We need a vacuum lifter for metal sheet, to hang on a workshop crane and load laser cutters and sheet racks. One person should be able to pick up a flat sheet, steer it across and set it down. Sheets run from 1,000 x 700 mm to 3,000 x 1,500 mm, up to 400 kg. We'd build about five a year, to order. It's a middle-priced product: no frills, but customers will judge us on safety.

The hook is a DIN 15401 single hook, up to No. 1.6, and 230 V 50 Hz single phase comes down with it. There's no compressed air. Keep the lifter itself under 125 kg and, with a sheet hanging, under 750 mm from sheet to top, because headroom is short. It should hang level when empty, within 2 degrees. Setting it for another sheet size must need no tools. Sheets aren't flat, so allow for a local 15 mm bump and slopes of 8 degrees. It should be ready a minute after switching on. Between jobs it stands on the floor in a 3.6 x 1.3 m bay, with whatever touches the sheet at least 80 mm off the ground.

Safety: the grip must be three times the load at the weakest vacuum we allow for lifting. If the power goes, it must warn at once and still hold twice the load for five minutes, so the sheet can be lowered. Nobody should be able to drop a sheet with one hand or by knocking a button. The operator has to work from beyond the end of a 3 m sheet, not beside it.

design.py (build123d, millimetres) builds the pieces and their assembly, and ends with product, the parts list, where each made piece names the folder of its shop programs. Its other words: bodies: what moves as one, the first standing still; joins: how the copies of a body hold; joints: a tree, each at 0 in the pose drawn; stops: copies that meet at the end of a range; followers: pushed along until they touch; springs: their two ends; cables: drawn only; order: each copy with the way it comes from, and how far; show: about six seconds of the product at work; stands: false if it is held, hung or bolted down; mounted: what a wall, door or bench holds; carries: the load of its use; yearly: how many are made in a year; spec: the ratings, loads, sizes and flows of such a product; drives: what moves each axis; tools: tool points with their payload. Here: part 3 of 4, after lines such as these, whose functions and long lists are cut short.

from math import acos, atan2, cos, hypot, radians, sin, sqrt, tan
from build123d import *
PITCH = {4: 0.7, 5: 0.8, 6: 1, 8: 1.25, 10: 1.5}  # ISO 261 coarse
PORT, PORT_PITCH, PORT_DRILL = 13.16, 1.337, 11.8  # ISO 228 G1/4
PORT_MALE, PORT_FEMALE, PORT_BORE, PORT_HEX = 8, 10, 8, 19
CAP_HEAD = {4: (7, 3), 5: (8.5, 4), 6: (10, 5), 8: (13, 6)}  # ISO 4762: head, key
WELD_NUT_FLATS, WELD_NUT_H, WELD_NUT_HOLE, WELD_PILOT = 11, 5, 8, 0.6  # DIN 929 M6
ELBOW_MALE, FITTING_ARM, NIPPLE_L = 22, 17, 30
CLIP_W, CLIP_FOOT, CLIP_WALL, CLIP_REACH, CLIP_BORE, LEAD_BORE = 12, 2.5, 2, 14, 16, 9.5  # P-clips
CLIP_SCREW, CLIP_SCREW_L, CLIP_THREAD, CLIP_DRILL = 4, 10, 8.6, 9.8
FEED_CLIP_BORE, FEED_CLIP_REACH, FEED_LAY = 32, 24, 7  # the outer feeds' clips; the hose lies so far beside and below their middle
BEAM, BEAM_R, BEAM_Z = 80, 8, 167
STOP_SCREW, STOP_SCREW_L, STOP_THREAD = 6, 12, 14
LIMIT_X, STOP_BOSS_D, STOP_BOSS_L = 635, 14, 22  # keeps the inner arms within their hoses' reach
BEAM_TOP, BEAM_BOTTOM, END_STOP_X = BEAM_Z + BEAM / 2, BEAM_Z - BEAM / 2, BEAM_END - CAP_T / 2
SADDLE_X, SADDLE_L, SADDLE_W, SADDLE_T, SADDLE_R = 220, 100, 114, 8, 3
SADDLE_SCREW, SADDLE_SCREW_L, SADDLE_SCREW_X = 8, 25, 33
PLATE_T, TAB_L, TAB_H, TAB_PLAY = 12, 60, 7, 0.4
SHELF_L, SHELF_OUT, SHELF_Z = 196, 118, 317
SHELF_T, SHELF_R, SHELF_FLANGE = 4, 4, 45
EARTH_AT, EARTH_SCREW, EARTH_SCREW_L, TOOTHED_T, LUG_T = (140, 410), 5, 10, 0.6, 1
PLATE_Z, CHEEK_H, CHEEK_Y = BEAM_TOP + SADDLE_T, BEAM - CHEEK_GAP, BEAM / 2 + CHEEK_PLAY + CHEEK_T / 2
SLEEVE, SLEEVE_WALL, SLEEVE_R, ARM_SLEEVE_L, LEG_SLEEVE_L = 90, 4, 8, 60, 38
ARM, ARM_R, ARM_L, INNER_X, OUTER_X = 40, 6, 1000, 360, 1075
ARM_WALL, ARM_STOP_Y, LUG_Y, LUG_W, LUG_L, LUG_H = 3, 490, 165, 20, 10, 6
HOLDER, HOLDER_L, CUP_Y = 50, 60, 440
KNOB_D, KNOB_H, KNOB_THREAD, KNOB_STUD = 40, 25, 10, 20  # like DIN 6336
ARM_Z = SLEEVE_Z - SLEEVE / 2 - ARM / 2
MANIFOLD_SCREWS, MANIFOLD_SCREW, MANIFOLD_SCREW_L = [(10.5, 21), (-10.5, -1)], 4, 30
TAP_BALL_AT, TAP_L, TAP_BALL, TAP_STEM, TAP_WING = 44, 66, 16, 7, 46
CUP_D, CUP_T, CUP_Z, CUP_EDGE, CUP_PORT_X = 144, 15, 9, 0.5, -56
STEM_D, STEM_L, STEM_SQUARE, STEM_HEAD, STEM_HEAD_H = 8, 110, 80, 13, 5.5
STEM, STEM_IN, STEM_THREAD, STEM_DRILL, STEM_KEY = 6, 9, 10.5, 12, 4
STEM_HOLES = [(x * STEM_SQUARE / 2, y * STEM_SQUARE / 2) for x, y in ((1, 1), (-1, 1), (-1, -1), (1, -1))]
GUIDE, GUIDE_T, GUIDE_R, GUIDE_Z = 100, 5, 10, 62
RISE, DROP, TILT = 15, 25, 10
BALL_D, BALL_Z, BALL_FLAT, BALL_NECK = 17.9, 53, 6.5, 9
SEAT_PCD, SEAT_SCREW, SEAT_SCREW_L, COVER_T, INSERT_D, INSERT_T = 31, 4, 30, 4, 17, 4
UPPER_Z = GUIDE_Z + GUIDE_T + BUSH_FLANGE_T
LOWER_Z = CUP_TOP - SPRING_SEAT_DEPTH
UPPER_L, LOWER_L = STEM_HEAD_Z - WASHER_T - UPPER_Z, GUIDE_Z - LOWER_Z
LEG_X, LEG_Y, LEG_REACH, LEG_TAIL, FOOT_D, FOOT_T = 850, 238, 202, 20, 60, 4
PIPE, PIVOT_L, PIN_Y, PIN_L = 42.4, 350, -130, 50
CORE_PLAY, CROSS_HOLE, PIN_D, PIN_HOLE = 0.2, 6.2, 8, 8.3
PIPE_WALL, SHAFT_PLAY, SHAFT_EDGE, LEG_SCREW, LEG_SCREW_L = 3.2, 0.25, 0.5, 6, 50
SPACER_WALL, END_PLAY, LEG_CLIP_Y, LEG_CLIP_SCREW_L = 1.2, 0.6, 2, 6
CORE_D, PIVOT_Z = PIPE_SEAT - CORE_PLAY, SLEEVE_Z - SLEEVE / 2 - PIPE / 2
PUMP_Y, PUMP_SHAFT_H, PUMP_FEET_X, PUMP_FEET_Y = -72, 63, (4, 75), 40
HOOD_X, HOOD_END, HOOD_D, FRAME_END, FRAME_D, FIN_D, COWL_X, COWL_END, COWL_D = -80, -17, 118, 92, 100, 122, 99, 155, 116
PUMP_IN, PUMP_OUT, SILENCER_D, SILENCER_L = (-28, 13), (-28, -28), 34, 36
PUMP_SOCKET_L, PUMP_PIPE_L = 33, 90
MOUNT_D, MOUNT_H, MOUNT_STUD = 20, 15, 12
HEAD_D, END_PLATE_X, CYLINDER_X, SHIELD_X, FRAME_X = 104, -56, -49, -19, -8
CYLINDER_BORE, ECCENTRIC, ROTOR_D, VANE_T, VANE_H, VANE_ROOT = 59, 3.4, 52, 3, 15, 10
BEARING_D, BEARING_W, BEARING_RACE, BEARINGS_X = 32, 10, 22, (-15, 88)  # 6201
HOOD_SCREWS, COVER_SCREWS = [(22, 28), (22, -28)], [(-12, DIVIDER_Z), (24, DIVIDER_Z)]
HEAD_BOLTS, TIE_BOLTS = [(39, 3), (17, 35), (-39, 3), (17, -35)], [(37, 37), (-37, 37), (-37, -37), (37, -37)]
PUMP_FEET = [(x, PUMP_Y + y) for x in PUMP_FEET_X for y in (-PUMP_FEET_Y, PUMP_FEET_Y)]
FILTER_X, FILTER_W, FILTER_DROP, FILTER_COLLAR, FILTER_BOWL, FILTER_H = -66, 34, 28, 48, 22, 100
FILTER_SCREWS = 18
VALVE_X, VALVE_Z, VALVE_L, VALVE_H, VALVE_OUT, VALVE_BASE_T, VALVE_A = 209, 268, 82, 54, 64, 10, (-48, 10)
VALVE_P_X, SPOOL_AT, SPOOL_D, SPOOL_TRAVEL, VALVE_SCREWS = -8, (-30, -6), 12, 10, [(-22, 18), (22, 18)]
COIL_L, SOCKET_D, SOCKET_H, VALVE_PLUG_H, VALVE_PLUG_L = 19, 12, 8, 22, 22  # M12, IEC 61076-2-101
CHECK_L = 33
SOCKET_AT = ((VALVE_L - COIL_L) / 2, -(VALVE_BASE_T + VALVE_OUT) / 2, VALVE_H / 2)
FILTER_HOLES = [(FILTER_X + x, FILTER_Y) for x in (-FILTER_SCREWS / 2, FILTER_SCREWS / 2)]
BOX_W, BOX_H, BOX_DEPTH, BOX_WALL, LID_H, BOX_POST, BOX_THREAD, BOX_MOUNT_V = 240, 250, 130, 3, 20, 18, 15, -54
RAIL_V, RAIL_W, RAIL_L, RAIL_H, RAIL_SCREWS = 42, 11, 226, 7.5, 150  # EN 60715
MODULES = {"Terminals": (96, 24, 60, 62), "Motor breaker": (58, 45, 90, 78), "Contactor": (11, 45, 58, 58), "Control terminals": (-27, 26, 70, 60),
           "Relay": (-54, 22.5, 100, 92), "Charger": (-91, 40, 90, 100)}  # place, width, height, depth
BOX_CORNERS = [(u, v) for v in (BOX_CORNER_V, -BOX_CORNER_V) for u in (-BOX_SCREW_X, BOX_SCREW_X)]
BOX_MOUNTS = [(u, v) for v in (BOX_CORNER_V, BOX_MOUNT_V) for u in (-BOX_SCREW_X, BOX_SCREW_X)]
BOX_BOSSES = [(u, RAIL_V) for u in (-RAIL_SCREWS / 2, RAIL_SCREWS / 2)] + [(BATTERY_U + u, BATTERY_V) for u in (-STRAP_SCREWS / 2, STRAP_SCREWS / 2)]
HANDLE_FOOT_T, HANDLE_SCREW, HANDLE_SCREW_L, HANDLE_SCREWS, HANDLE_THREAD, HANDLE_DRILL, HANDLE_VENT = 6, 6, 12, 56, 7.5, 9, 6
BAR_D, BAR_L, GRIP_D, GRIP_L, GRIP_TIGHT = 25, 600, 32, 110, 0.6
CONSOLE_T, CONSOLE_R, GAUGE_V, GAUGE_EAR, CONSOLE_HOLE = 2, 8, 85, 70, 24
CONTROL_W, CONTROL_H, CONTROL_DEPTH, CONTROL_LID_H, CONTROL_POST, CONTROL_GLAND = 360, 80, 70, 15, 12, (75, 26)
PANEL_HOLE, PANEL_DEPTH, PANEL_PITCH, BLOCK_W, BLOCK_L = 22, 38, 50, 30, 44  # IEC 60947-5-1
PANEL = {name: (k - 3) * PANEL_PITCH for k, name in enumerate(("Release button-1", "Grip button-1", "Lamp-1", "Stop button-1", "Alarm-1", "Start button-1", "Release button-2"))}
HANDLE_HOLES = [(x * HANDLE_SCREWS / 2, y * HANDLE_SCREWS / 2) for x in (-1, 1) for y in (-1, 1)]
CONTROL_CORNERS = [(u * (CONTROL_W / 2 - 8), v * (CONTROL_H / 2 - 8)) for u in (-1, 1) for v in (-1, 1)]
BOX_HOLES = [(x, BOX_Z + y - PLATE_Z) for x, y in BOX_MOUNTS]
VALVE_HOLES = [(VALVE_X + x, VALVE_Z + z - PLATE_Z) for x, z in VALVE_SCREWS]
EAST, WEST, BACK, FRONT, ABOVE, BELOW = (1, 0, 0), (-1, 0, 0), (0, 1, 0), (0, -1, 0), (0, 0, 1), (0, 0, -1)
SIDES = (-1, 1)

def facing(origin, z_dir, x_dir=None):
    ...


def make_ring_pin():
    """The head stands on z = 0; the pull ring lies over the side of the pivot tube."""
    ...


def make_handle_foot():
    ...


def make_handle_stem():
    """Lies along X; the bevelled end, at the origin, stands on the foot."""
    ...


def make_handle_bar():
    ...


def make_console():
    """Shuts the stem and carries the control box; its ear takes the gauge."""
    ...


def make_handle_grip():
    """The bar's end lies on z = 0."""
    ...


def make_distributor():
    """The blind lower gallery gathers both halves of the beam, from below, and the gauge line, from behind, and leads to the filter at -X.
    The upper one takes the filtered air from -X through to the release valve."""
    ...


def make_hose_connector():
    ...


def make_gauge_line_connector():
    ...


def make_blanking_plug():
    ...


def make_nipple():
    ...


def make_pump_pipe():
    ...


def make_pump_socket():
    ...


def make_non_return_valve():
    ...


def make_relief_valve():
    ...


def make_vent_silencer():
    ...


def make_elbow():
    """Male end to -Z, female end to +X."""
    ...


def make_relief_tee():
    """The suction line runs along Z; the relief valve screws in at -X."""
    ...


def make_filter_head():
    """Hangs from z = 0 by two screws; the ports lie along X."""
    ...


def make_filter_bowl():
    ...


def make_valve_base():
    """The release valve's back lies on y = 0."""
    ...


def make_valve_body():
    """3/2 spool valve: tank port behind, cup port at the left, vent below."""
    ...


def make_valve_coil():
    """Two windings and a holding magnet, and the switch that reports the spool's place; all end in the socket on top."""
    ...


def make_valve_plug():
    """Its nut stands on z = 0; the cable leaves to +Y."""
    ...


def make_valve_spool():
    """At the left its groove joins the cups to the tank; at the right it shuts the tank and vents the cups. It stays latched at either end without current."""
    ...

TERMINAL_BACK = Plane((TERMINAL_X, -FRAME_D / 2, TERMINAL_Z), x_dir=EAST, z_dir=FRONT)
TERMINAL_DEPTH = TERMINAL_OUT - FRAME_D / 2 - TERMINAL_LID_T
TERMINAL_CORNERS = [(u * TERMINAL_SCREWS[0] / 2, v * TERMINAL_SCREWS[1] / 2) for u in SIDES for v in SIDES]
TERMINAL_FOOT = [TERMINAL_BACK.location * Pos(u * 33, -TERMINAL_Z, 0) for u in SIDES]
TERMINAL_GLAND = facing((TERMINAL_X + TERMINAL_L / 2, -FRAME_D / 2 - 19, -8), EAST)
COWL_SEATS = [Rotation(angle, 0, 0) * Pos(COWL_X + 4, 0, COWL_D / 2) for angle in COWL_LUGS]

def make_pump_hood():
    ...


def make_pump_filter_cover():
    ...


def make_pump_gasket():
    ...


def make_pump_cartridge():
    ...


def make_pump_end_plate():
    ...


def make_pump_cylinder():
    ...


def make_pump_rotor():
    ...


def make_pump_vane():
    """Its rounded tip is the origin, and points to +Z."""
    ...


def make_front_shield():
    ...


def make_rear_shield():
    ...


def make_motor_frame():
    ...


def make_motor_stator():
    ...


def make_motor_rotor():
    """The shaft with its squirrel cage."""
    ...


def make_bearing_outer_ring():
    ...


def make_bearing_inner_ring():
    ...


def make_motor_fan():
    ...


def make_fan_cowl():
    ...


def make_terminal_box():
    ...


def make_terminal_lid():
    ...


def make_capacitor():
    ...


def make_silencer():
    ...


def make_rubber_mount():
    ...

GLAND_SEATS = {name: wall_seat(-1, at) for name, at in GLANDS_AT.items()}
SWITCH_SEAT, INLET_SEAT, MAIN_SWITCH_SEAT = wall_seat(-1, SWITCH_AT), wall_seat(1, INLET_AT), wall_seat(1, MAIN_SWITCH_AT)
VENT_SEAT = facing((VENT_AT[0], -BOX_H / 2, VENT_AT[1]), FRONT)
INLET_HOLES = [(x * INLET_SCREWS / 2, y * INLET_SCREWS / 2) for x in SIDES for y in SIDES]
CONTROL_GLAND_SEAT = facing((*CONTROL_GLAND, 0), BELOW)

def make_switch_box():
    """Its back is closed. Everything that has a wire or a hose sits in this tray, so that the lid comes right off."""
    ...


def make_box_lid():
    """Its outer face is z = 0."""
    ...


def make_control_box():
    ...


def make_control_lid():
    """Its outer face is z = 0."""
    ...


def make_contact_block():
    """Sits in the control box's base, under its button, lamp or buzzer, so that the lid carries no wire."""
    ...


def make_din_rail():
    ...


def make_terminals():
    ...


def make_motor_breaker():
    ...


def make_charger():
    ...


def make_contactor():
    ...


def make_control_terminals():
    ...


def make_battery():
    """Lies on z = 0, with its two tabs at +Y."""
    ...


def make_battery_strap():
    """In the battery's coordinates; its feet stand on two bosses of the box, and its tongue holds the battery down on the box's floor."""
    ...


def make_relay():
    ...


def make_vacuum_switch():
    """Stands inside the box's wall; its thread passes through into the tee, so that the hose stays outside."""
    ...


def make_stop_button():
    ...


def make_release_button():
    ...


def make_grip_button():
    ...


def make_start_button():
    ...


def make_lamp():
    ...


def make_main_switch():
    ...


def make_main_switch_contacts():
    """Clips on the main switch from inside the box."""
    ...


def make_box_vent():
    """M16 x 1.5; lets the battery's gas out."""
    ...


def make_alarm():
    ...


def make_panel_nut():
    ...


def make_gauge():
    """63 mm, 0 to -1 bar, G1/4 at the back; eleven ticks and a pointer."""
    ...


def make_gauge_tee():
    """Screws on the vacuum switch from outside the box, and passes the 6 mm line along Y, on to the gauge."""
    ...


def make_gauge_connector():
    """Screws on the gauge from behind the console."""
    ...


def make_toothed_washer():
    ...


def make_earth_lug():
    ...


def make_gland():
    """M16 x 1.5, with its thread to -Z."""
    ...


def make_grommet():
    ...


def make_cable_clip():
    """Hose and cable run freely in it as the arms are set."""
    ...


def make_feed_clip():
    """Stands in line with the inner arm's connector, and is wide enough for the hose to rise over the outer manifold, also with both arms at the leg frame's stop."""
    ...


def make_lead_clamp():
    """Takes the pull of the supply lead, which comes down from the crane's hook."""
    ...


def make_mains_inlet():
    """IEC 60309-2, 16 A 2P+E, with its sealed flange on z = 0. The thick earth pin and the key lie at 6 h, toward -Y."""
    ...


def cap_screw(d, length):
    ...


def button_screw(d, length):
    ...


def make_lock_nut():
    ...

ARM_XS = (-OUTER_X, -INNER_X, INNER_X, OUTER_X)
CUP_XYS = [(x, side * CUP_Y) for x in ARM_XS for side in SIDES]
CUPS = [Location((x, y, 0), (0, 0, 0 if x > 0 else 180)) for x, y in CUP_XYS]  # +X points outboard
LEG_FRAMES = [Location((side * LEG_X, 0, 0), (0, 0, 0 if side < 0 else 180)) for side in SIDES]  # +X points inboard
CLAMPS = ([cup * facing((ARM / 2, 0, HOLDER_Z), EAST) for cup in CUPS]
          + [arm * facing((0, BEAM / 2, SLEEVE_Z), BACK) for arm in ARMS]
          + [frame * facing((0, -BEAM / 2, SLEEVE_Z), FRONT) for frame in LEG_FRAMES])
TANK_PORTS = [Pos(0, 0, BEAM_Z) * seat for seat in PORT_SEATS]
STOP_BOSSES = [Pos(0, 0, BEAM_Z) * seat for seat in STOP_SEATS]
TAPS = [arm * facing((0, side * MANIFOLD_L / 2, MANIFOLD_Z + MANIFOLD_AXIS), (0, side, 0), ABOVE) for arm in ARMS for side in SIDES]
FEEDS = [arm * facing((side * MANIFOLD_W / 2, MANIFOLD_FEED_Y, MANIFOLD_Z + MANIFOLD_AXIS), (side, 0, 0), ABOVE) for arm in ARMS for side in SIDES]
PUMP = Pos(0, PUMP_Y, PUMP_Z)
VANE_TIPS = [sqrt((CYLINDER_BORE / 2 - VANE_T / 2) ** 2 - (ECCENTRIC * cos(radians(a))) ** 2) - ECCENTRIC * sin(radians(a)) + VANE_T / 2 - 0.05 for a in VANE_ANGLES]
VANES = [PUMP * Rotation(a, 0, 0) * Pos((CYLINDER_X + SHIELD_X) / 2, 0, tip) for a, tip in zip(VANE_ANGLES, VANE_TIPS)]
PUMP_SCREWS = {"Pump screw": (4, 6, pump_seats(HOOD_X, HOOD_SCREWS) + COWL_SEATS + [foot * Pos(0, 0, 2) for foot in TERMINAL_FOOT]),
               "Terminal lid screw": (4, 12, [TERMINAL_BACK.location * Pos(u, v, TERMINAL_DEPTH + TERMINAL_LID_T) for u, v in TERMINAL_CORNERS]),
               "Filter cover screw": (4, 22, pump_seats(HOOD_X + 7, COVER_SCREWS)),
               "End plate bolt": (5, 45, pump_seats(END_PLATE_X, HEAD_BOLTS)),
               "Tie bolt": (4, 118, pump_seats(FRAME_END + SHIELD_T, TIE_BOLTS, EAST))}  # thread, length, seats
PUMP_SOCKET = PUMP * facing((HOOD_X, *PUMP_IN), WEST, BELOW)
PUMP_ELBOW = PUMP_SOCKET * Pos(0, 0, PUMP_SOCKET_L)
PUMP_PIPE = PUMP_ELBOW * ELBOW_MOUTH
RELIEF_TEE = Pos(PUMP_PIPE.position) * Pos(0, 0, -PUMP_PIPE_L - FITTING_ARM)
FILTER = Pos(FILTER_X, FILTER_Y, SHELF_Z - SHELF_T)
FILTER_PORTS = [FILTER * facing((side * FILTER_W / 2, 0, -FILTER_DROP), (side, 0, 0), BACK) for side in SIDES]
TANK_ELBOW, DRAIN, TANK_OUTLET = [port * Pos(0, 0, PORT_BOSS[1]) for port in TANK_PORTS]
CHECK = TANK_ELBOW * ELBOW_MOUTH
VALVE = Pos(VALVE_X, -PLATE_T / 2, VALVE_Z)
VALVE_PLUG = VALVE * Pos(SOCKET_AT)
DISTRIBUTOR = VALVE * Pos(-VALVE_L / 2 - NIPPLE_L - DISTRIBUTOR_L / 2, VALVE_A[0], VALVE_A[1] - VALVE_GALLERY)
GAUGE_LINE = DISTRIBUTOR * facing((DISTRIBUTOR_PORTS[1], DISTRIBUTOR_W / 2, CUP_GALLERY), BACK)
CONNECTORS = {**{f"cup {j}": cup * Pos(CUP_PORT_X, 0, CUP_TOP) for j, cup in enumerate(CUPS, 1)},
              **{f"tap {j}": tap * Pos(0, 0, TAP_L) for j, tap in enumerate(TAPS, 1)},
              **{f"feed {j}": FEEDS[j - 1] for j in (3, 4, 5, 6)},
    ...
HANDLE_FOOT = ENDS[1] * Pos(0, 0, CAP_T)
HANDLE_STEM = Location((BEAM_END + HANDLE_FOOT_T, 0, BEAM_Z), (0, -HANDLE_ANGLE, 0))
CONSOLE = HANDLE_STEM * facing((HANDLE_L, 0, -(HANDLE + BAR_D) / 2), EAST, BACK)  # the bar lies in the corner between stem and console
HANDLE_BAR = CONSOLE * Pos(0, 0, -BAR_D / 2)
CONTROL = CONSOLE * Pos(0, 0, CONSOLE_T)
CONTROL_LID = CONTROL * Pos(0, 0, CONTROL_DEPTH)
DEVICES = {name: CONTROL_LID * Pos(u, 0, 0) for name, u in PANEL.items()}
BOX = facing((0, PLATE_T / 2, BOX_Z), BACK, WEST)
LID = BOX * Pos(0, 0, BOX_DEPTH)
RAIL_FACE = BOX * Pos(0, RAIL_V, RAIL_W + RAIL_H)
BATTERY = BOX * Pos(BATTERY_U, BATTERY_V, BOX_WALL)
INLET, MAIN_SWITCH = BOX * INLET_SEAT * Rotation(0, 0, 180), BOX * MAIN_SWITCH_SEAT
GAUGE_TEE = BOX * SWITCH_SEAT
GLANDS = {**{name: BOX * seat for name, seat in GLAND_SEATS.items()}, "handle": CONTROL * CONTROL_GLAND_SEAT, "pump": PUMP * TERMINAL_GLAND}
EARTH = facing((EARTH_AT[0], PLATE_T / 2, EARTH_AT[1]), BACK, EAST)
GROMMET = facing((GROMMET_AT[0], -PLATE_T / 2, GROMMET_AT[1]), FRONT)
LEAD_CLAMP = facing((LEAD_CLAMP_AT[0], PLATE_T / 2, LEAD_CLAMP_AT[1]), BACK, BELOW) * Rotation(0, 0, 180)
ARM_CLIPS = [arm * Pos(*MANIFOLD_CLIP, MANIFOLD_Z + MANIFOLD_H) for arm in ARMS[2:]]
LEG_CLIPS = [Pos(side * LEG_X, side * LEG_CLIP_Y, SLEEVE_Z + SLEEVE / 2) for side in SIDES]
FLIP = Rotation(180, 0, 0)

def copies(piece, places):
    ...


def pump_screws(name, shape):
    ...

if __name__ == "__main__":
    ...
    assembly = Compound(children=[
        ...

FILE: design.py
        *copies(make_ring_pin(), [frame * Pos(0, PIN_Y, PIVOT_Z + PIPE / 2) for frame in LEG_FRAMES]),  # Ring pin

        PUMP * make_pump_hood(),  # Pump hood-1
        PUMP * make_pump_filter_cover(),  # Pump filter cover-1
        PUMP * make_pump_cartridge(),  # Pump cartridge-1
        PUMP * make_pump_end_plate(),  # Pump end plate-1
        PUMP * make_pump_cylinder(),  # Pump cylinder-1
        PUMP * make_pump_rotor(),  # Pump rotor-1
        *copies(make_pump_vane(), VANES),  # Pump vane
        PUMP * make_front_shield(),  # Front shield-1
        PUMP * make_rear_shield(),  # Rear shield-1
        PUMP * make_motor_frame(),  # Motor frame-1
        PUMP * make_motor_stator(),  # Motor stator-1
        PUMP * make_motor_rotor(),  # Motor rotor-1
        *copies(make_bearing_outer_ring(), [PUMP * Pos(x, 0, 0) for x in BEARINGS_X]),  # Bearing outer ring
        *copies(make_bearing_inner_ring(), [PUMP * Pos(x, 0, 0) for x in BEARINGS_X]),  # Bearing inner ring
        PUMP * make_motor_fan(),  # Motor fan-1
        PUMP * make_fan_cowl(),  # Fan cowl-1
        PUMP * make_terminal_box(),  # Terminal box-1
        PUMP * make_terminal_lid(),  # Terminal lid-1
        PUMP * make_capacitor(),  # Capacitor-1
        PUMP * make_pump_gasket(),  # Pump gasket-1
        *pump_screws("Pump screw", button_screw),  # Pump screw
        *pump_screws("Terminal lid screw", button_screw),  # Terminal lid screw
        *pump_screws("Filter cover screw", cap_screw),  # Filter cover screw
        *pump_screws("End plate bolt", cap_screw),  # End plate bolt
        *pump_screws("Tie bolt", cap_screw),  # Tie bolt
        PUMP * facing((HOOD_X, *PUMP_OUT), WEST) * make_silencer(),  # Silencer-1
        *copies(make_rubber_mount(), [Pos(x, y, SHELF_Z) for x, y in PUMP_FEET]),  # Rubber mount
        *copies(make_lock_nut(), [Pos(x, y, SHELF_Z - SHELF_T) * FLIP for x, y in PUMP_FEET]),  # Lock nut

        PUMP_SOCKET * make_pump_socket(),  # Pump socket-1
        *copies(make_elbow(), [PUMP_ELBOW, TANK_ELBOW, FILTER_PORTS[0], FEEDS[0], FEEDS[-1]]),  # Elbow
        PUMP_PIPE * make_pump_pipe(),  # Pump pipe-1
        RELIEF_TEE * make_relief_tee(),  # Relief tee-1
        RELIEF_TEE * facing((-FITTING_ARM, 0, 0), WEST) * make_relief_valve(),  # Relief valve-1
        CHECK * make_non_return_valve(),  # Non-return valve-1
        VALVE * facing((-VALVE_L / 2, *VALVE_A), WEST) * make_nipple(),  # Nipple-1
        FILTER * make_filter_head(),  # Filter head-1
        FILTER * make_filter_bowl(),  # Filter bowl-1
        *copies(cap_screw(4, 12), [Pos(x, y, SHELF_Z) for x, y in FILTER_HOLES]),  # Filter screw
        VALVE * make_valve_base(),  # Valve base-1
        VALVE * make_valve_body(),  # Valve body-1
        VALVE * make_valve_coil(),  # Valve coil-1
        VALVE_PLUG * make_valve_plug(),  # Valve plug-1
        VALVE * Pos(0, *SPOOL_AT) * make_valve_spool(),  # Valve spool-1
        VALVE * facing((VALVE_P_X + 2 * SPOOL_TRAVEL, SPOOL_AT[0], -VALVE_H / 2), BELOW) * make_vent_silencer(),  # Vent silencer-1
        DISTRIBUTOR * make_distributor(),  # Distributor-1
        GAUGE_LINE * make_gauge_line_connector(),  # Gauge line connector-1
        *copies(make_hose_connector(), CONNECTORS.values()),  # Hose connector
        *copies(make_blanking_plug(), [FEEDS[1], FEEDS[-2], DRAIN]),  # Blanking plug

        BOX * make_switch_box(),  # Switch box-1
        *copies(button_screw(5, 25), [facing((x, -PLATE_T / 2, PLATE_Z + z), FRONT) for x, z in BOX_HOLES]),  # Box screw
        *copies(button_screw(5, 20), [facing((x, PLATE_T / 2, PLATE_Z + z), BACK) for x, z in VALVE_HOLES]),  # Valve screw
        BOX * VENT_SEAT * make_box_vent(),  # Box vent-1
        LID * make_box_lid(),  # Box lid-1
        *copies(cap_screw(4, 25), [LID * Pos(x, y, -5) for x, y in BOX_CORNERS]),  # Lid screw
        RAIL_FACE * Pos(0, 0, -RAIL_H) * make_din_rail(),  # DIN rail-1
        *copies(button_screw(4, 10), [BOX * Pos(u, v, RAIL_W + 1) for u, v in BOX_BOSSES]),  # Rail screw
        RAIL_FACE * Pos(MODULES["Terminals"][0], 0, 0) * make_terminals(),  # Terminals-1
        RAIL_FACE * Pos(MODULES["Motor breaker"][0], 0, 0) * make_motor_breaker(),  # Motor breaker-1
        RAIL_FACE * Pos(MODULES["Contactor"][0], 0, 0) * make_contactor(),  # Contactor-1
        RAIL_FACE * Pos(MODULES["Control terminals"][0], 0, 0) * make_control_terminals(),  # Control terminals-1
        RAIL_FACE * Pos(MODULES["Relay"][0], 0, 0) * make_relay(),  # Relay-1
        RAIL_FACE * Pos(MODULES["Charger"][0], 0, 0) * make_charger(),  # Charger-1
        BATTERY * make_battery(),  # Battery-1
        BATTERY * make_battery_strap(),  # Battery strap-1
        GAUGE_TEE * Pos(0, 0, -BOX_WALL) * FLIP * make_vacuum_switch(),  # Vacuum switch-1
        GAUGE_TEE * FLIP * make_gauge_tee(),  # Gauge tee-1
        MAIN_SWITCH * make_main_switch(),  # Main switch-1
        MAIN_SWITCH * make_main_switch_contacts(),  # Main switch contacts-1
        INLET * make_mains_inlet(),  # Mains inlet-1
        *copies(cap_screw(4, 12), [INLET * Pos(x, y, 4) for x, y in INLET_HOLES]),  # Inlet screw
        EARTH * make_toothed_washer(),  # Toothed washer-1
        EARTH * Pos(0, 0, TOOTHED_T) * make_earth_lug(),  # Earth lug-1
        EARTH * Pos(0, 0, TOOTHED_T + LUG_T) * cap_screw(EARTH_SCREW, EARTH_SCREW_L),  # Earth screw-1
        *copies(make_gland(), GLANDS.values()),  # Gland
        GROMMET * make_grommet(),  # Grommet-1
        LEAD_CLAMP * make_lead_clamp(),  # Lead clamp-1
        *copies(make_cable_clip(), ARM_CLIPS),  # Cable clip
        *copies(make_feed_clip(), LEG_CLIPS),  # Feed clip
        *copies(button_screw(CLIP_SCREW, CLIP_SCREW_L), [clip * Pos(0, 0, CLIP_FOOT) for clip in (*ARM_CLIPS, LEAD_CLAMP)]),  # Clip screw
        *copies(button_screw(CLIP_SCREW, LEG_CLIP_SCREW_L), [clip * Pos(0, 0, CLIP_FOOT) for clip in LEG_CLIPS]),  # Leg clip screw

        HANDLE_FOOT * make_handle_foot(),  # Handle foot-1
        *copies(cap_screw(HANDLE_SCREW, HANDLE_SCREW_L), [HANDLE_FOOT * Pos(x, y, HANDLE_FOOT_T) for x, y in HANDLE_HOLES]),  # Handle screw
        HANDLE_STEM * make_handle_stem(),  # Handle stem-1
        HANDLE_BAR * make_handle_bar(),  # Handle bar-1
        *copies(make_handle_grip(), [HANDLE_BAR * facing((side * BAR_L / 2, 0, 0), (side, 0, 0)) for side in SIDES]),  # Handle grip
        CONSOLE * make_console(),  # Console-1
        CONTROL * make_control_box(),  # Control box-1
        *copies(button_screw(4, 12), [CONSOLE * Pos(u, v, 0) * FLIP for u, v in CONTROL_CORNERS]),  # Control box screw
        *copies(make_contact_block(), [CONTROL * Pos(u, 0, BOX_WALL) for u in PANEL.values()]),  # Contact block
        CONTROL_LID * make_control_lid(),  # Control lid-1
        *copies(cap_screw(4, 20), [CONTROL_LID * Pos(u, v, -5) for u, v in CONTROL_CORNERS]),  # Control lid screw
        DEVICES["Stop button-1"] * make_stop_button(),  # Stop button-1
        DEVICES["Start button-1"] * make_start_button(),  # Start button-1
        DEVICES["Grip button-1"] * make_grip_button(),  # Grip button-1
        *copies(make_release_button(), [DEVICES[f"Release button-{n}"] for n in (1, 2)]),  # Release button
        DEVICES["Lamp-1"] * make_lamp(),  # Lamp-1
        DEVICES["Alarm-1"] * make_alarm(),  # Alarm-1
        *copies(make_panel_nut(), [device * Pos(0, 0, -BOX_WALL) * FLIP for device in (*DEVICES.values(), MAIN_SWITCH)]),  # Panel nut
        CONTROL * Pos(0, GAUGE_V, 0) * make_gauge(),  # Gauge-1
        CONSOLE * Pos(0, GAUGE_V, 0) * make_gauge_connector(),  # Gauge connector-1
    ])


# ================================================================ product

GREEN, ZINC, NICKEL, BLACK, SILVER, GREY = "#078c4e paint", "zinc steel", "nickel", "black plastic", "#cfd3d8 paint", "light grey plastic"
STEEL, STAINLESS, ALUMINIUM, BRASS = "mild steel S235", "stainless steel 304", "aluminium 6061-T6", "brass C360"
TUBE_STEEL = "structural steel S355"
PUMP_UNIT = "dry vane vacuum pump 5 m3/h, -0.85 bar, with capacitor motor 230 V 250 W 2800 rpm"
VALVE_UNIT = "3/2 vacuum impulse solenoid valve G1/4, bistable, two windings 12 V 8 W, with position switch and M12 socket"
CONTROL_UNIT = "push-button enclosure 360x80x70 IP65, with seven base-mounted contact and lamp blocks, 12 V 2 A"
SWITCH_UNIT = "main switch, three poles, 230 V 20 A, for a 22 mm hole, with sealed front"
TAP_UNIT = "vented ball valve G1/4, male and female, with butterfly handle"
PAYLOAD, VACUUM = 400, -0.8  # kg, bar


def made(name, material, finish, **more):
    return {name: {"folder": name.lower().replace(" ", "_"), "material": material, "finish": finish, **more}}


def bought(name, what, finish, material, grams, *threads):
    return {name: {"bought": what, "finish": finish, "material": material, "grams": grams, **({"threads": list(threads)} if threads else {})}}


def thread(male, d, pitch, place, length):
    """Runs from the place's origin along its -Z."""
    return {"male": male, "d": d, "pitch": pitch, "from": xyz(place), "to": xyz(place * Pos(0, 0, -length))}


def male_port(place=Location()):
    return thread(True, PORT, PORT_PITCH, place, PORT_MALE)


def female_port(origin, way=ABOVE):
    return thread(False, PORT, PORT_PITCH, facing(origin, way), PORT_FEMALE)


def tapped(d, origin, way, length):
    return thread(False, d, PITCH[d], facing(origin, way), length)


def xyz(place):
    return [round(v, 3) for v in place.position]


def way_of(place, way=ABOVE):
    return [round(v, 4) for v in (place * Pos(*way)).position - place.position]


def of(piece, number, each=1):
    """The copies of a piece that belong to the numbered arm, cup or leg frame."""
    return [f"{piece}-{(number - 1) * each + k}" for k in range(1, each + 1)]


def every(piece, count, first=1):
    return [f"{piece}-{k}" for k in range(first, first + count)]


def connector(name):
    return f"Hose connector-{list(CONNECTORS).index(name) + 1}"


def gland(name):
    return f"Gland-{list(GLANDS).index(name) + 1}"


def put(names, way, travel):
    return {"put": [names] if isinstance(names, str) else names, "from": list(way), "travel": travel}


def screw_in(name, place, travel=40):
    return put(name, way_of(place), travel)


def plug_in(name):
    return screw_in(connector(name), CONNECTORS[name], 15)


pieces = {
    **{k: v for name in ("Beam", "End cap", "Handle cap", "Port boss", "Stop boss") for k, v in made(name, STAINLESS, STAINLESS).items()},

    **{k: v for name in ("Lifting plate", "Saddle plate", "Cradle cheek", "Cradle floor", "Pump shelf", "Arm", "Stop lug", "Manifold base", "Clamp boss", "Holder sleeve",
                         "Ball boss", "Guide plate", "Pivot tube", "Leg", "Leg core", "Foot", "Handle foot", "Handle stem", "Handle bar", "Console")
       for k, v in made(name, STEEL, GREEN).items()},
    **made("Arm sleeve", TUBE_STEEL, GREEN), **made("Leg sleeve", TUBE_STEEL, GREEN), **made("Arm plug", ALUMINIUM, ALUMINIUM),
    **made("Manifold", ALUMINIUM, ALUMINIUM), **made("Distributor", ALUMINIUM, ALUMINIUM),
    **made("Cup plate", ALUMINIUM, ALUMINIUM, threads=[female_port((CUP_PORT_X, 0, CUP_T)), *[tapped(STEM, (x, y, CUP_T), ABOVE, STEM_THREAD) for x, y in STEM_HOLES]]),
    **made("Pad", BRASS, "brass"), **made("Swivel seat", BRASS, "brass"), **made("Guide bush", BRASS, "brass"),
    **made("Ball stem", "steel C45", ZINC), **made("Swivel cover", STEEL, ZINC), **made("Swivel insert", "rubber NBR", "black rubber"),
    **made("Upper spring", "spring steel", ZINC), **made("Lower spring", "spring steel", ZINC), **made("Stop tube", STAINLESS, STAINLESS),
    **made("Pivot bush", "acetal (POM)", BLACK), **made("Leg shaft", "steel C45", ZINC), **made("Spacer", STAINLESS, STAINLESS),

    "Saddle screw": {"bought": f"ISO4762 M{SADDLE_SCREW}x{SADDLE_SCREW_L}", "finish": ZINC},
    "Stop screw": {"bought": f"ISO4762 M{STOP_SCREW}x{STOP_SCREW_L}", "finish": ZINC},
    "Manifold screw": {"bought": f"ISO4762 M{MANIFOLD_SCREW}x{MANIFOLD_SCREW_L}", "finish": ZINC},
    "Swivel screw": {"bought": f"ISO10642 M{SEAT_SCREW}x{SEAT_SCREW_L}", "finish": ZINC},
    "Handle screw": {"bought": f"ISO4762 M{HANDLE_SCREW}x{HANDLE_SCREW_L}", "finish": ZINC},
    "Clip screw": {"bought": f"ISO7380 M{CLIP_SCREW}x{CLIP_SCREW_L}", "finish": ZINC},
    "Leg clip screw": {"bought": f"ISO7380 M{CLIP_SCREW}x{LEG_CLIP_SCREW_L}", "finish": ZINC},
    "Control box screw": {"bought": "ISO7380 M4x12", "finish": ZINC}, "Control lid screw": {"bought": "ISO4762 M4x20", "finish": ZINC},
    "Leg screw": {"bought": f"ISO4762 M{LEG_SCREW}x{LEG_SCREW_L}", "finish": ZINC},
    "Inlet screw": {"bought": "ISO4762 M4x12", "finish": ZINC}, "Filter screw": {"bought": "ISO4762 M4x12", "finish": ZINC},
    "Box screw": {"bought": "ISO7380 M5x25", "finish": ZINC}, "Valve screw": {"bought": "ISO7380 M5x20", "finish": ZINC},
    "Lid screw": {"bought": "ISO4762 M4x25", "finish": ZINC}, "Rail screw": {"bought": "ISO7380 M4x10", "finish": ZINC},
    "Earth screw": {"bought": f"ISO4762 M{EARTH_SCREW}x{EARTH_SCREW_L}", "finish": ZINC},
    "Washer": {"bought": "ISO7089 M8", "finish": ZINC}, "Lock nut": {"bought": "ISO7040 M6", "finish": ZINC},
    "Gland": {"bought": "GLAND M16", "finish": GREY},
    **bought("Leg nut", f"DIN 929 weld nut M{LEG_SCREW}", GREEN, STEEL, 3, tapped(LEG_SCREW, (0, 0, WELD_NUT_H), ABOVE, WELD_NUT_H + WELD_PILOT)),
    **bought("Knob", "star knob 40 with steel stud M10x20", BLACK, "PA6-GF30", 38, thread(True, KNOB_THREAD, PITCH[KNOB_THREAD], Pos(0, 0, KNOB_STUD), KNOB_STUD)),
    **bought("Stem", f"shoulder screw {STEM_D}x{STEM_L}, thread M{STEM}x{STEM_IN}", ZINC, "alloy steel 42CrMo4", 50, thread(True, STEM, PITCH[STEM], Location(), STEM_IN)),
    **bought("Lip seal", "replaceable ribbed lip seal for a 200 mm suction plate", "#d6d8a4 plastic", "rubber NBR", 135),
    **bought("Handle grip", f"rubber hand grip for {BAR_D} mm tube, {GRIP_L} long", "black rubber", "rubber EPDM", 45),
    **bought("Band clamp", "worm-drive band clamp 140-160, 9 wide", STAINLESS, STAINLESS, 32),
    **bought("Strainer", "wire mesh strainer disc 18, press-in", STAINLESS, STAINLESS, 1),
    **bought("Ring pin", f"ball detent pin {PIN_D}x{PIN_L} with pull ring", ZINC, "steel C45", 29),
    **bought("Rubber mount", "rubber anti-vibration mount 20x15, two studs M6x12", "black rubber", "rubber NR", 16,
             thread(True, 6, PITCH[6], Location(), MOUNT_STUD), thread(True, 6, PITCH[6], Pos(0, 0, MOUNT_H) * FLIP, MOUNT_STUD)),

    **bought("Ball valve", TAP_UNIT, NICKEL, BRASS, 110, male_port(), female_port((0, 0, TAP_L))),
    **bought("Valve handle", TAP_UNIT, "#d5384a paint", ALUMINIUM, 25),
    **bought("Hose connector", "push-in hose connector G1/4 for 12 mm, with sealing ring", NICKEL, BRASS, 30, male_port()),
    **bought("Gauge line connector", "push-in hose connector G1/4 for 6 mm, with sealing ring", NICKEL, BRASS, 22, male_port()),
    **bought("Blanking plug", "blanking plug G1/4 with sealing ring", "brass", BRASS, 20, male_port()),
    **bought("Nipple", "double nipple G1/4, 30 long", "brass", BRASS, 55, male_port(), male_port(Pos(0, 0, NIPPLE_L) * FLIP)),
    **bought("Pump pipe", f"double nipple G1/4, {PUMP_PIPE_L} long", "brass", BRASS, 100, male_port(), male_port(Pos(0, 0, PUMP_PIPE_L) * FLIP)),
    **bought("Pump socket", f"extension socket G1/4, {PUMP_SOCKET_L} long", "brass", BRASS, 60, male_port(), female_port((0, 0, PUMP_SOCKET_L))),
    **bought("Non-return valve", "non-return valve G1/4 for vacuum", "brass", BRASS, 55, male_port(), female_port((0, 0, CHECK_L))),
    **bought("Relief valve", "vacuum relief valve G1/4 with intake filter, set to -0.8 bar", "brass", BRASS, 30, male_port()),
    **bought("Elbow", "street elbow G1/4", "brass", BRASS, 60, male_port(), female_port((FITTING_ARM, 0, ELBOW_MALE), EAST)),
    **bought("Relief tee", "female tee G1/4", "brass", BRASS, 60, *[female_port(Vector(way) * FITTING_ARM, way) for way in (WEST, ABOVE, BELOW)]),
    **bought("Vent silencer", "sintered silencer G1/4", "brass", "sintered bronze", 15, male_port()),
    **bought("Silencer", "exhaust silencer G1/4", BLACK, "HDPE", 20, male_port()),
    **bought("Filter head", "vacuum filter G1/4 with bowl", BLACK, "PA6-GF30", 80, *[female_port((side * FILTER_W / 2, 0, -FILTER_DROP), (side, 0, 0)) for side in SIDES],
             *[tapped(4, (side * FILTER_SCREWS / 2, 0, 0), ABOVE, 10) for side in SIDES]),
    **bought("Filter bowl", "vacuum filter G1/4 with bowl", "#46555e plastic", "PC", 12),
    **bought("Valve base", VALVE_UNIT, ALUMINIUM, ALUMINIUM, 125, female_port((VALVE_P_X, 0, SPOOL_AT[1]), BACK),
             *[tapped(5, (x, 0, z), BACK, VALVE_BASE_T) for x, z in VALVE_SCREWS]),
    **bought("Valve body", VALVE_UNIT, BLACK, ALUMINIUM, 380, female_port((-VALVE_L / 2, *VALVE_A), WEST),
             female_port((VALVE_P_X + 2 * SPOOL_TRAVEL, SPOOL_AT[0], -VALVE_H / 2), BELOW)),
    **bought("Valve coil", VALVE_UNIT, BLACK, "PBT-GF30", 160, thread(True, SOCKET_D, 1, Pos(SOCKET_AT) * FLIP, SOCKET_H)),
    **bought("Valve spool", VALVE_UNIT, STAINLESS, STAINLESS, 30),
    **bought("Valve plug", "angled M12 plug, five poles, keyed, 4 A", BLACK, "TPU", 15, thread(False, SOCKET_D, 1, FLIP, SOCKET_H)),

    **bought("Pump hood", PUMP_UNIT, SILVER, "aluminium A380", 230),
    **bought("Pump filter cover", PUMP_UNIT, ALUMINIUM, "aluminium A380", 200, *[female_port((HOOD_X, y, z), WEST) for y, z in (PUMP_IN, PUMP_OUT)],
             *[tapped(4, (HOOD_X + 2, y, z), WEST, 5) for y, z in HOOD_SCREWS]),
    **bought("Pump gasket", PUMP_UNIT, "white plastic", "card", 2),
    **{k: v for name, (d, length, _) in PUMP_SCREWS.items()
       for k, v in bought(name, PUMP_UNIT, ZINC, "bolt steel 23MnB4", round(d * d * (length + 6) / 160, 1), thread(True, d, PITCH[d], Location(), length)).items()},
    **bought("Pump cartridge", PUMP_UNIT, "brass", "sintered bronze", 10),
    **bought("Pump end plate", PUMP_UNIT, "cast iron", "cast iron", 420, *[tapped(4, (END_PLATE_X, y, z), WEST, 6) for y, z in COVER_SCREWS]),
    **bought("Pump cylinder", PUMP_UNIT, "cast iron", "cast iron", 880), **bought("Pump rotor", PUMP_UNIT, "cast iron", "cast iron", 390),
    **bought("Pump vane", PUMP_UNIT, BLACK, "phenolic laminate", 2),
    **bought("Front shield", PUMP_UNIT, SILVER, "aluminium A380", 230, *[tapped(5, (SHIELD_X, y, z), WEST, 8) for y, z in HEAD_BOLTS],
             *[tapped(4, (FRAME_X, y, z), EAST, 9) for y, z in TIE_BOLTS]),
    **bought("Rear shield", PUMP_UNIT, SILVER, "aluminium A380", 130, *[thread(False, 4, PITCH[4], lug * Pos(0, 0, -1.15), 7) for lug in COWL_SEATS]),
    **bought("Motor frame", PUMP_UNIT, "#b4bac4 paint", "aluminium A380", 950, *[tapped(6, (x, y - PUMP_Y, -PUMP_SHAFT_H), BELOW, MOUNT_STUD + 2) for x, y in PUMP_FEET],
             *[thread(False, 4, PITCH[4], foot, 5) for foot in TERMINAL_FOOT]),
    **bought("Motor stator", PUMP_UNIT, "copper", "electrical steel M400-50A", 2200), **bought("Motor rotor", PUMP_UNIT, STEEL, "steel C45", 1000),
    **bought("Bearing outer ring", PUMP_UNIT, STEEL, "bearing steel 100Cr6", 23), **bought("Bearing inner ring", PUMP_UNIT, STEEL, "bearing steel 100Cr6", 14),
    **bought("Motor fan", PUMP_UNIT, BLACK, "PP", 35), **bought("Fan cowl", PUMP_UNIT, "#e2e4e8 paint", "steel DC01", 190),
    **bought("Terminal box", PUMP_UNIT, SILVER, "aluminium A380", 110, thread(False, 16, 1.5, TERMINAL_GLAND, 2.5),
             *[thread(False, 4, PITCH[4], TERMINAL_BACK.location * Pos(u, v, TERMINAL_DEPTH), 10) for u, v in TERMINAL_CORNERS]),
    **bought("Terminal lid", PUMP_UNIT, "#e2e4e8 paint", "aluminium A380", 70), **bought("Capacitor", PUMP_UNIT, ALUMINIUM, "aluminium 1050-H14", 55),

    **bought("Switch box", f"enclosure {BOX_W}x{BOX_H}x{BOX_DEPTH} IP54", "grey plastic", "PC-ABS V0", 780, *[tapped(5, (x, y, 0), BELOW, BOX_THREAD) for x, y in BOX_MOUNTS],
             *[tapped(4, (x, y, BOX_DEPTH - LID_H), ABOVE, 12) for x, y in BOX_CORNERS],
             *[tapped(4, (u, v, RAIL_W), ABOVE, RAIL_W - 1) for u, v in BOX_BOSSES],
             *[thread(False, 4, PITCH[4], INLET_SEAT * Pos(x, y), 10) for x, y in INLET_HOLES],
             *[thread(False, 16, 1.5, seat, 8) for seat in (*GLAND_SEATS.values(), VENT_SEAT)]),
    **bought("Box vent", "pressure equalising plug M16x1.5", GREY, "PA6 V0", 4, thread(True, 16, 1.5, Location(), 8)),
    **bought("Box lid", f"enclosure lid {BOX_W}x{BOX_H} with gasket", "grey plastic", "PC-ABS V0", 300),
    **bought("DIN rail", f"EN 60715 rail 35x7.5, {RAIL_L} long", ZINC, "galvanised steel DX51D", 80),
    **bought("Terminals", "rail terminal set L, N and four-way PE, with slow fuse 4 A", GREY, "PA6 V0", 60),
    **bought("Control terminals", "rail terminal set, seven three-deck terminals, 10 A", GREY, "PA6 V0", 90),
    **bought("Motor breaker", "thermal circuit breaker 230 V 1.6-2.5 A, with trip contact", GREY, "PA6 V0", 270),
    **bought("Contactor", "mini contactor 230 V 9 A AC-3, coil 12 V 3 W, with auxiliary contacts", GREY, "PA6 V0", 230),
    **bought("Charger", "rail power supply and battery charger 230 V to 13.8 V 40 W, fused, with deep-discharge cut-off, battery test, and mains-good and battery-good contacts",
             "dark grey plastic", "PC V0", 300),
    **bought("Battery", "sealed lead battery 12 V 1.2 Ah, 97x43x52", BLACK, "ABS V0", 570),
    **bought("Battery strap", "steel bracket for a 97x43x52 battery", ZINC, "galvanised steel DX51D", 30),
    **bought("Relay", "two-hand control relay, ISO 13851 type III A, 12 V, contacts 6 A", "#e0b818 plastic", "PA6 V0", 180),
    **bought("Vacuum switch", "vacuum switch G1/4 with sealing ring, changeover contact 12 V 2 A, set to -0.6 bar", BLACK, "PBT-GF30", 80,
             thread(True, PORT, PORT_PITCH, Location(), 12)),
    **{k: v for name, what, finish in (("Main switch", SWITCH_UNIT, BLACK),
                                       ("Stop button", "latching stop switch 22 mm, break contact, 12 V 2 A", "red plastic"),
                                       ("Start button", "push button 22 mm, flush, make contact, 12 V 2 A", "white plastic"),
                                       ("Grip button", "push button 22 mm, make contact, 12 V 2 A", "blue plastic"),
                                       ("Release button", "push button 22 mm with guard ring, make and break contact, 12 V 2 A", BLACK),
                                       ("Lamp", "LED pilot lamp 22 mm, 12 V 0.2 W", "green plastic"),
                                       ("Alarm", "flashing buzzer 22 mm, 12 V 0.4 W", "orange plastic"))
       for k, v in bought(name, what, finish, "PA6 V0", 30, thread(True, PANEL_HOLE, 1.5, Location(), 14)).items()},
    **bought("Main switch contacts", SWITCH_UNIT, GREY, "PA6 V0", 90),
    **bought("Control box", CONTROL_UNIT, "grey plastic", "PC-ABS V0", 270, thread(False, 16, 1.5, CONTROL_GLAND_SEAT, 8),
             *[tapped(4, (u, v, w), way, 12) for u, v in CONTROL_CORNERS for w, way in ((0, BELOW), (CONTROL_DEPTH - CONTROL_LID_H, ABOVE))]),
    **bought("Contact block", CONTROL_UNIT, BLACK, "PA6 V0", 20),
    **bought("Control lid", "enclosure lid 360x80 with gasket and seven 22 mm holes", "#e0b818 plastic", "PC-ABS V0", 135),
    **bought("Panel nut", "ring nut M22x1.5", BLACK, "PA6", 3, thread(False, PANEL_HOLE, 1.5, Pos(0, 0, 7), 7)),
    **bought("Gauge", "vacuum gauge 63 mm, 0 to -1 bar, G1/4 at the back, plastic case", BLACK, "ABS", 90, thread(True, PORT, PORT_PITCH, Location(), 12)),
    **bought("Gauge tee", "push-in tee for 6 mm, female G1/4", NICKEL, BRASS, 35, female_port((0, 0, 0))),
    **bought("Gauge connector", "push-in hose connector for 6 mm, female G1/4", NICKEL, BRASS, 30, thread(False, PORT, PORT_PITCH, Location(), 11)),
    **bought("Earth lug", "ring terminal M5 for 2.5 mm2", "tin", "copper", 2),
    **bought("Toothed washer", "DIN 6797 toothed lock washer M5", ZINC, "spring steel", 0.3),
    **bought("Grommet", "cable grommet 14 for 8 mm", "black rubber", "rubber EPDM", 2),
    **bought("Cable clip", "screw-on P-clip 16", BLACK, "PA6", 2), **bought("Lead clamp", "screw-on P-clip for a 10 mm lead", BLACK, "PA6", 1.5),
    **bought("Feed clip", f"screw-on P-clip {FEED_CLIP_BORE}, natural nylon", "white plastic", "PA6", 4),
    **bought("Mains inlet", "IEC 60309 flanged mains inlet 230 V 16 A 2P+E 6 h, IP54, with gasket", "blue plastic", "PA6 V0", 110),
}

bodies, joins, joints, stops, springs, followers, tools = {"frame": ["Beam-1"]}, [], [], [], [], [], []
order = [{"put": ["Beam-1"]}, *[screw_in(f"Port boss-{n}", port, 15) for n, port in enumerate(TANK_PORTS, 1)],
         *[screw_in(f"Stop boss-{n}", stop, 30) for n, stop in enumerate(STOP_BOSSES, 1)], put("End cap-1", WEST, 30), put("Handle cap-1", EAST, 30)]
# TIG on the tank, dressed flush where the sleeves pass; MAG on the rest. The beads are not drawn
joins += [[copy, "Beam-1", "weld"] for copy in ("End cap-1", "Handle cap-1", *every("Port boss", 3), *every("Stop boss", 3))] + [["Pump shelf-1", "Lifting plate-1", "weld"]]
# Saddle screws (8 N m), stems, and stop, swivel, handle and leg screws go in with thread locker, and all G1/4 threads with sealant, which also holds the elbows' aim;


def slide(name, on, moves, at, axis, ends, **more):
    """ends: for each end of the range, its value and the two copies that meet there."""
    joints.append({"name": name, "type": "slide", "on": on, "moves": moves, "at": list(at), "axis": list(axis), "range": [end[0] for end in ends], **more})
    stops.extend({"joint": name, "at": end[0], "between": list(end[1:])} for end in ends)


def clamp(n):
    return [f"Clamp boss-{n}", f"Pad-{n}", f"Knob-{n}"]


def fit_clamp(n, along):
    """The pad goes in from inside the sleeve, the knob from outside."""
    inward = [-8 * v for v in way_of(CLAMPS[n - 1])]
    return [{"put": [f"Pad-{n}"], "path": [inward, [60 * v for v in along]]}, screw_in(f"Knob-{n}", CLAMPS[n - 1], 20)]


# ---- Lifting head, with the pump, the valves and the switch box
PUMP_FIXED = ["Motor frame-1", "Motor stator-1", "Front shield-1", "Rear shield-1", "Pump cylinder-1", "Pump end plate-1", "Pump filter cover-1", "Pump cartridge-1",
              "Pump hood-1", "Fan cowl-1", "Terminal box-1", "Terminal lid-1", "Capacitor-1", "Pump gasket-1", *every("Bearing outer ring", 2),
              *[copy for name, (_, _, seats) in PUMP_SCREWS.items() for copy in every(name, len(seats))]]
joins += [["Motor stator-1", "Motor frame-1", "press"], ["Motor fan-1", "Motor rotor-1", "press"], ["Pump rotor-1", "Motor rotor-1", "press"],
          ["Pump cartridge-1", "Pump end plate-1", "press"],
          ["Capacitor-1", "Terminal box-1", "glue"]]
bodies["pump shaft"] = ["Motor rotor-1", "Pump rotor-1", "Motor fan-1", *every("Bearing inner ring", 2)]
# The pump runs anticlockwise, seen from its hood: the cells grow past the inlet, above, and shrink past the outlet, below.
joints.append({"name": "pump", "type": "hinge", "on": "frame", "moves": "pump shaft", "at": xyz(PUMP), "axis": list(WEST)})
for n, (vane, tip) in enumerate(zip(VANES, VANE_TIPS), 1):
    bodies[f"vane {n}"] = [f"Pump vane-{n}"]
    joints.append({"name": f"vane {n}", "type": "slide", "on": "pump shaft", "moves": f"vane {n}", "at": xyz(vane), "axis": way_of(vane),
                   "range": [VANE_ROOT + VANE_H - tip, CYLINDER_BORE / 2 + ECCENTRIC - tip]})
    followers.append({"joint": f"vane {n}", "between": [f"Pump vane-{n}", "Pump cylinder-1"], "toward": 1})
bodies["spool"] = ["Valve spool-1"]
slide("release", "frame", "spool", xyz(VALVE * Pos(0, *SPOOL_AT)), EAST, [(0, "Valve spool-1", "Valve body-1"), (SPOOL_TRAVEL, "Valve spool-1", "Valve coil-1")])

joins += [[f"{name}-1", "DIN rail-1", "snap"] for name in MODULES] + [["Grommet-1", "Lifting plate-1", "press"]]
order += [
    {"group": "switch box", "steps": [{"put": ["Switch box-1"]}, *[screw_in(gland(name), GLANDS[name], 12) for name in GLAND_SEATS], put("Box vent-1", BELOW, 12),
                                      put("Vacuum switch-1", WEST, 15), put("Gauge tee-1", EAST, 15),
                                      put("Main switch-1", WEST, 45), put(f"Panel nut-{len(PANEL) + 1}", EAST, 40), put("Main switch contacts-1", EAST, 30),
                                      put("Mains inlet-1", WEST, 30), put(every("Inlet screw", 4), WEST, 15),
                                      put(["DIN rail-1", "Battery-1"], BACK, 120), put("Battery strap-1", BACK, 120), put(every("Rail screw", 4), BACK, 120),
                                      put([f"{name}-1" for name in MODULES], BACK, 120)]},
    {"group": "pump", "steps": [{"put": PUMP_FIXED + bodies["pump shaft"] + every("Pump vane", 4)}, put(every("Rubber mount", 4), BELOW, 20),
                                put("Pump socket-1", WEST, 15), put("Elbow-1", WEST, 15), put("Silencer-1", WEST, 15), put("Pump pipe-1", BELOW, 15),
                                put("Relief tee-1", BELOW, 15), put("Relief valve-1", WEST, 15), plug_in("pump"), put(gland("pump"), EAST, 15)]},
    {"group": "filter", "steps": [{"put": ["Filter head-1", "Filter bowl-1"]}, put("Elbow-3", WEST, 15), plug_in("filter outlet"), plug_in("filter inlet")]},
    {"group": "valve", "steps": [{"put": ["Valve base-1", "Valve body-1", "Valve coil-1", "Valve spool-1"]}, put("Vent silencer-1", BELOW, 15), put("Nipple-1", WEST, 15),
                                 put("Distributor-1", WEST, 15), put("Gauge line connector-1", BACK, 15),
                                 *[plug_in(name) for name in ("valve gallery", "cup gallery", "left", "right", "valve")]]},
    {"group": "head", "steps": [{"put": ["Lifting plate-1"]}, put(every("Saddle plate", 2), BELOW, 20), put("Pump shelf-1", FRONT, 30), put("Grommet-1", FRONT, 20),
                                put(["Toothed washer-1", "Lead clamp-1"], BACK, 15), put("Earth lug-1", BACK, 15), put(["Earth screw-1", "Clip screw-3"], BACK, 15),
                                put("@switch box", BACK, 30), put(every("Box screw", 4), FRONT, 30),
                                put("@filter", BELOW, 30), put(every("Filter screw", 2), ABOVE, 20), put("@pump", ABOVE, 30), put(every("Lock nut", 4), BELOW, 15)]},
    put("@head", ABOVE, 60)]
for n in (1, 2):
    joins += [[f"Saddle plate-{n}", "Lifting plate-1", "weld"]] + [[cheek, f"Cradle floor-{n}", "weld"] for cheek in of("Cradle cheek", n, 2)]
    order += [{"group": f"cradle {n}", "steps": [{"put": [f"Cradle floor-{n}"]}, put(of("Cradle cheek", n, 2), ABOVE, 20)]},
              put(f"@cradle {n}", BELOW, 90), put(of("Saddle screw", n, 4), ABOVE, 30)]
order += [put("@valve", FRONT, 60), put(every("Valve screw", 2), BACK, 25), put("Valve plug-1", ABOVE, 12), put("Blanking plug-3", BELOW, 15), put("Elbow-2", FRONT, 15),
          put("Non-return valve-1", WEST, 15), plug_in("tank"), plug_in("tank outlet"), put("Box lid-1", BACK, 30), put(every("Lid screw", 4), BACK, 30)]

# ---- Cups, each with its holder, swivel and stems
STOP_HEAD = CAP_HEAD[STOP_SCREW][0]
END_STOPS, LIMIT_STOPS = len(CUPS), len(CUPS) + 2  # so many stop screws come before those on the beam's ends, and before those under it
for j, (cup, (x, y)) in enumerate(zip(CUPS, CUP_XYS), 1):
    i, outward, sleeve = (j + 1) // 2, (0, y / CUP_Y, 0), f"Holder sleeve-{j}"
    bodies[f"holder {j}"] = [sleeve, f"Ball boss-{j}", f"Ball stem-{j}", *clamp(j)]
    bodies[f"swivel {j}"] = [f"Guide plate-{j}", f"Swivel seat-{j}", f"Swivel insert-{j}", f"Swivel cover-{j}", *of("Swivel screw", j, 3), *of("Guide bush", j, 4),
                             *of("Stop tube", j, 4), *of("Upper spring", j, 4), f"Lower spring-{j}"]
    bodies[f"cup {j}"] = [f"Cup plate-{j}", f"Lip seal-{j}", f"Band clamp-{j}", f"Strainer-{j}", connector(f"cup {j}"), *of("Stem", j, 4), *of("Washer", j, 4)]
    joins += [[f"Clamp boss-{j}", sleeve, "weld"], [f"Ball boss-{j}", sleeve, "weld"], [f"Band clamp-{j}", f"Lip seal-{j}", "clamp"], [f"Lip seal-{j}", f"Cup plate-{j}", "snap"],
              [f"Strainer-{j}", f"Cup plate-{j}", "press"], [f"Ball stem-{j}", f"Ball boss-{j}", "glue"]]  # thread locker on the stem
    joins += [[bush, f"Guide plate-{j}", "press"] for bush in of("Guide bush", j, 4)]
    slide(f"holder {j}", f"arm {i}", f"holder {j}", (x, y, ARM_Z), outward,
          [(LUG_Y + (LUG_L + HOLDER_L) / 2 - CUP_Y, sleeve, f"Stop lug-{j}"), (ARM_STOP_Y - (STOP_HEAD + HOLDER_L) / 2 - CUP_Y, sleeve, f"Stop screw-{j}")],
          holds_by=[f"Pad-{j}", f"Arm-{i}"])
    # The swivel meets the arm or its boss a few degrees past this working range
    joints.append({"name": f"swivel {j}", "type": "ball", "on": f"holder {j}", "moves": f"swivel {j}", "at": [x, y, BALL_Z], "axis": list(ABOVE),
                   "range": {"tilt": [-TILT, TILT], "lean": [-TILT, TILT], "turn": [-TILT, TILT]}, "holds_by": "load"})
    slide(f"stems {j}", f"swivel {j}", f"cup {j}", (x, y, GUIDE_Z), ABOVE,
          [(-DROP, of("Washer", j, 4)[0], of("Stop tube", j, 4)[0]), (RISE, f"Cup plate-{j}", f"Swivel cover-{j}")], holds_by="load")
    springs += [{"copy": spring, "from": [f"swivel {j}", xyz(cup * Pos(u, v, UPPER_Z))], "to": [f"cup {j}", xyz(cup * Pos(u, v, UPPER_Z + UPPER_L))]}
                for spring, (u, v) in zip(of("Upper spring", j, 4), STEM_HOLES)]
    springs.append({"copy": f"Lower spring-{j}", "from": [f"cup {j}", [x, y, LOWER_Z]], "to": [f"swivel {j}", [x, y, GUIDE_Z]]})
    tools.append({"on": f"Cup plate-{j}", "at": [x, y, 0], "payload_kg": PAYLOAD / len(CUPS)})
    order += [
        {"group": f"cup {j}", "steps": [{"put": [f"Cup plate-{j}"]}, put(f"Strainer-{j}", BELOW, 10), put(f"Lip seal-{j}", BELOW, 30), put(f"Band clamp-{j}", ABOVE, 20), plug_in(f"cup {j}")]},
        {"group": f"swivel {j}", "steps": [{"put": [f"Guide plate-{j}"]}, put(of("Guide bush", j, 4), ABOVE, 15),
                                           put(f"Swivel seat-{j}", BELOW, 10), put(f"Ball stem-{j}", BELOW, 40)]},
        {"group": f"holder {j}", "steps": [{"put": [sleeve]}, screw_in(f"Clamp boss-{j}", CLAMPS[j - 1], 10), put(f"Ball boss-{j}", BELOW, 10), *fit_clamp(j, outward),
                                           put(f"@swivel {j}", BELOW, 70), put(f"Swivel insert-{j}", BELOW, 10), put(f"Swivel cover-{j}", BELOW, 10),
                                           put(of("Swivel screw", j, 3), BELOW, 35), put(f"Lower spring-{j}", BELOW, 45), put(f"@cup {j}", BELOW, 45),
                                           put(of("Stop tube", j, 4), ABOVE, 70), put(of("Upper spring", j, 4), ABOVE, 70), put(of("Washer", j, 4), ABOVE, 10),
                                           put(of("Stem", j, 4), ABOVE, 125)]}]

# ---- Arms, with their manifolds and shut-off valves
SLEEVE_GAP = (ARM_SLEEVE_L + LEG_SLEEVE_L) / 2
LEGS_IN = LIMIT_X + (STOP_HEAD + LEG_SLEEVE_L) / 2 - LEG_X  # the leg frames go right in for the outer arms to use their whole range
for i, x in enumerate(ARM_XS, 1):
    k, n, sleeve, outward = 1 + (x > 0), len(CUPS) + i, f"Arm sleeve-{i}", (x / abs(x), 0, 0)
    feeds = [connector(f"feed {f}") for f in (2 * i - 1, 2 * i) if f"feed {f}" in CONNECTORS]
    elbow = [f"Elbow-{3 + k}"] * (abs(x) == OUTER_X)
    feeds += [f"Blanking plug-{k}", *elbow] * (abs(x) == OUTER_X)
    clips = [f"Cable clip-{i - 2}", f"Clip screw-{i - 2}"] * (x > 0)
    welded = [f"Arm-{i}", f"Clamp boss-{n}", f"Manifold base-{i}"]
    bodies[f"arm {i}"] = [sleeve, f"Arm-{i}", f"Manifold base-{i}", f"Manifold-{i}", *clamp(n), *feeds, *clips, connector(f"tap {2 * i - 1}"), connector(f"tap {2 * i}"),
                          *[copy for piece in ("Manifold screw", "Arm plug", "Stop lug", "Stop screw", "Ball valve") for copy in of(piece, i, 2)]]
    joins += [[copy, sleeve, "weld"] for copy in welded] + [[lug, f"Arm-{i}", "weld"] for lug in of("Stop lug", i, 2)]
    if abs(x) == INNER_X:
        ends = [(SADDLE_X + (SADDLE_L + ARM_SLEEVE_L) / 2 - INNER_X, sleeve, f"Saddle plate-{k}"),
                (LIMIT_X - (STOP_HEAD + ARM_SLEEVE_L) / 2 - INNER_X, sleeve, f"Stop screw-{LIMIT_STOPS + k}")]
        after = {}
    else:
        last = END_STOP_X - (STOP_HEAD + ARM_SLEEVE_L) / 2
        ends = [(LEG_X + LEGS_IN + SLEEVE_GAP - OUTER_X, sleeve, f"Leg sleeve-{k}"), (last - OUTER_X, sleeve, f"Stop screw-{END_STOPS + k}")]
        after = {"after": {f"leg frame {k}": LEGS_IN}}
    slide(f"arm {i}", "frame", f"arm {i}", (x, 0, BEAM_Z), outward, ends, holds_by=[f"Pad-{n}", "Beam-1"], **after)
    steps = [{"put": [sleeve]}, put(f"Arm-{i}", BELOW, 20), put(of("Stop lug", i, 2), BELOW, 10), put(f"Clamp boss-{n}", BACK, 10),
             put(f"Manifold base-{i}", ABOVE, 10), *fit_clamp(n, outward), put(f"Manifold-{i}", ABOVE, 20), put(of("Manifold screw", i, 2), ABOVE, 40)]
    steps += [put(clip, ABOVE, 15) for clip in clips] + [put(copy, outward, 15) for copy in elbow]
    for j, side in zip((2 * i - 1, 2 * i), SIDES):
        bodies[f"tap {j}"] = [f"Valve handle-{j}"]
        joints.append({"name": f"shut-off {j}", "type": "hinge", "on": f"arm {i}", "moves": f"tap {j}", "at": xyz(TAPS[j - 1] * Pos(0, 0, TAP_BALL_AT)), "axis": list(ABOVE),
                       "range": [0, 90], "holds_by": [f"Valve handle-{j}", f"Ball valve-{j}"]})
        steps += [plug_in(f"feed {j}") if f"feed {j}" in CONNECTORS else screw_in(f"Blanking plug-{k}", FEEDS[j - 1], 15),
                  put([f"Ball valve-{j}", f"Valve handle-{j}"], (0, side, 0), 15), plug_in(f"tap {j}"),
                  put(f"@holder {j}", (0, side, 0), 140), put(f"Arm plug-{j}", (0, side, 0), 25), put(f"Stop screw-{j}", BELOW, 15)]
    order.append({"group": f"arm {i}", "steps": steps})
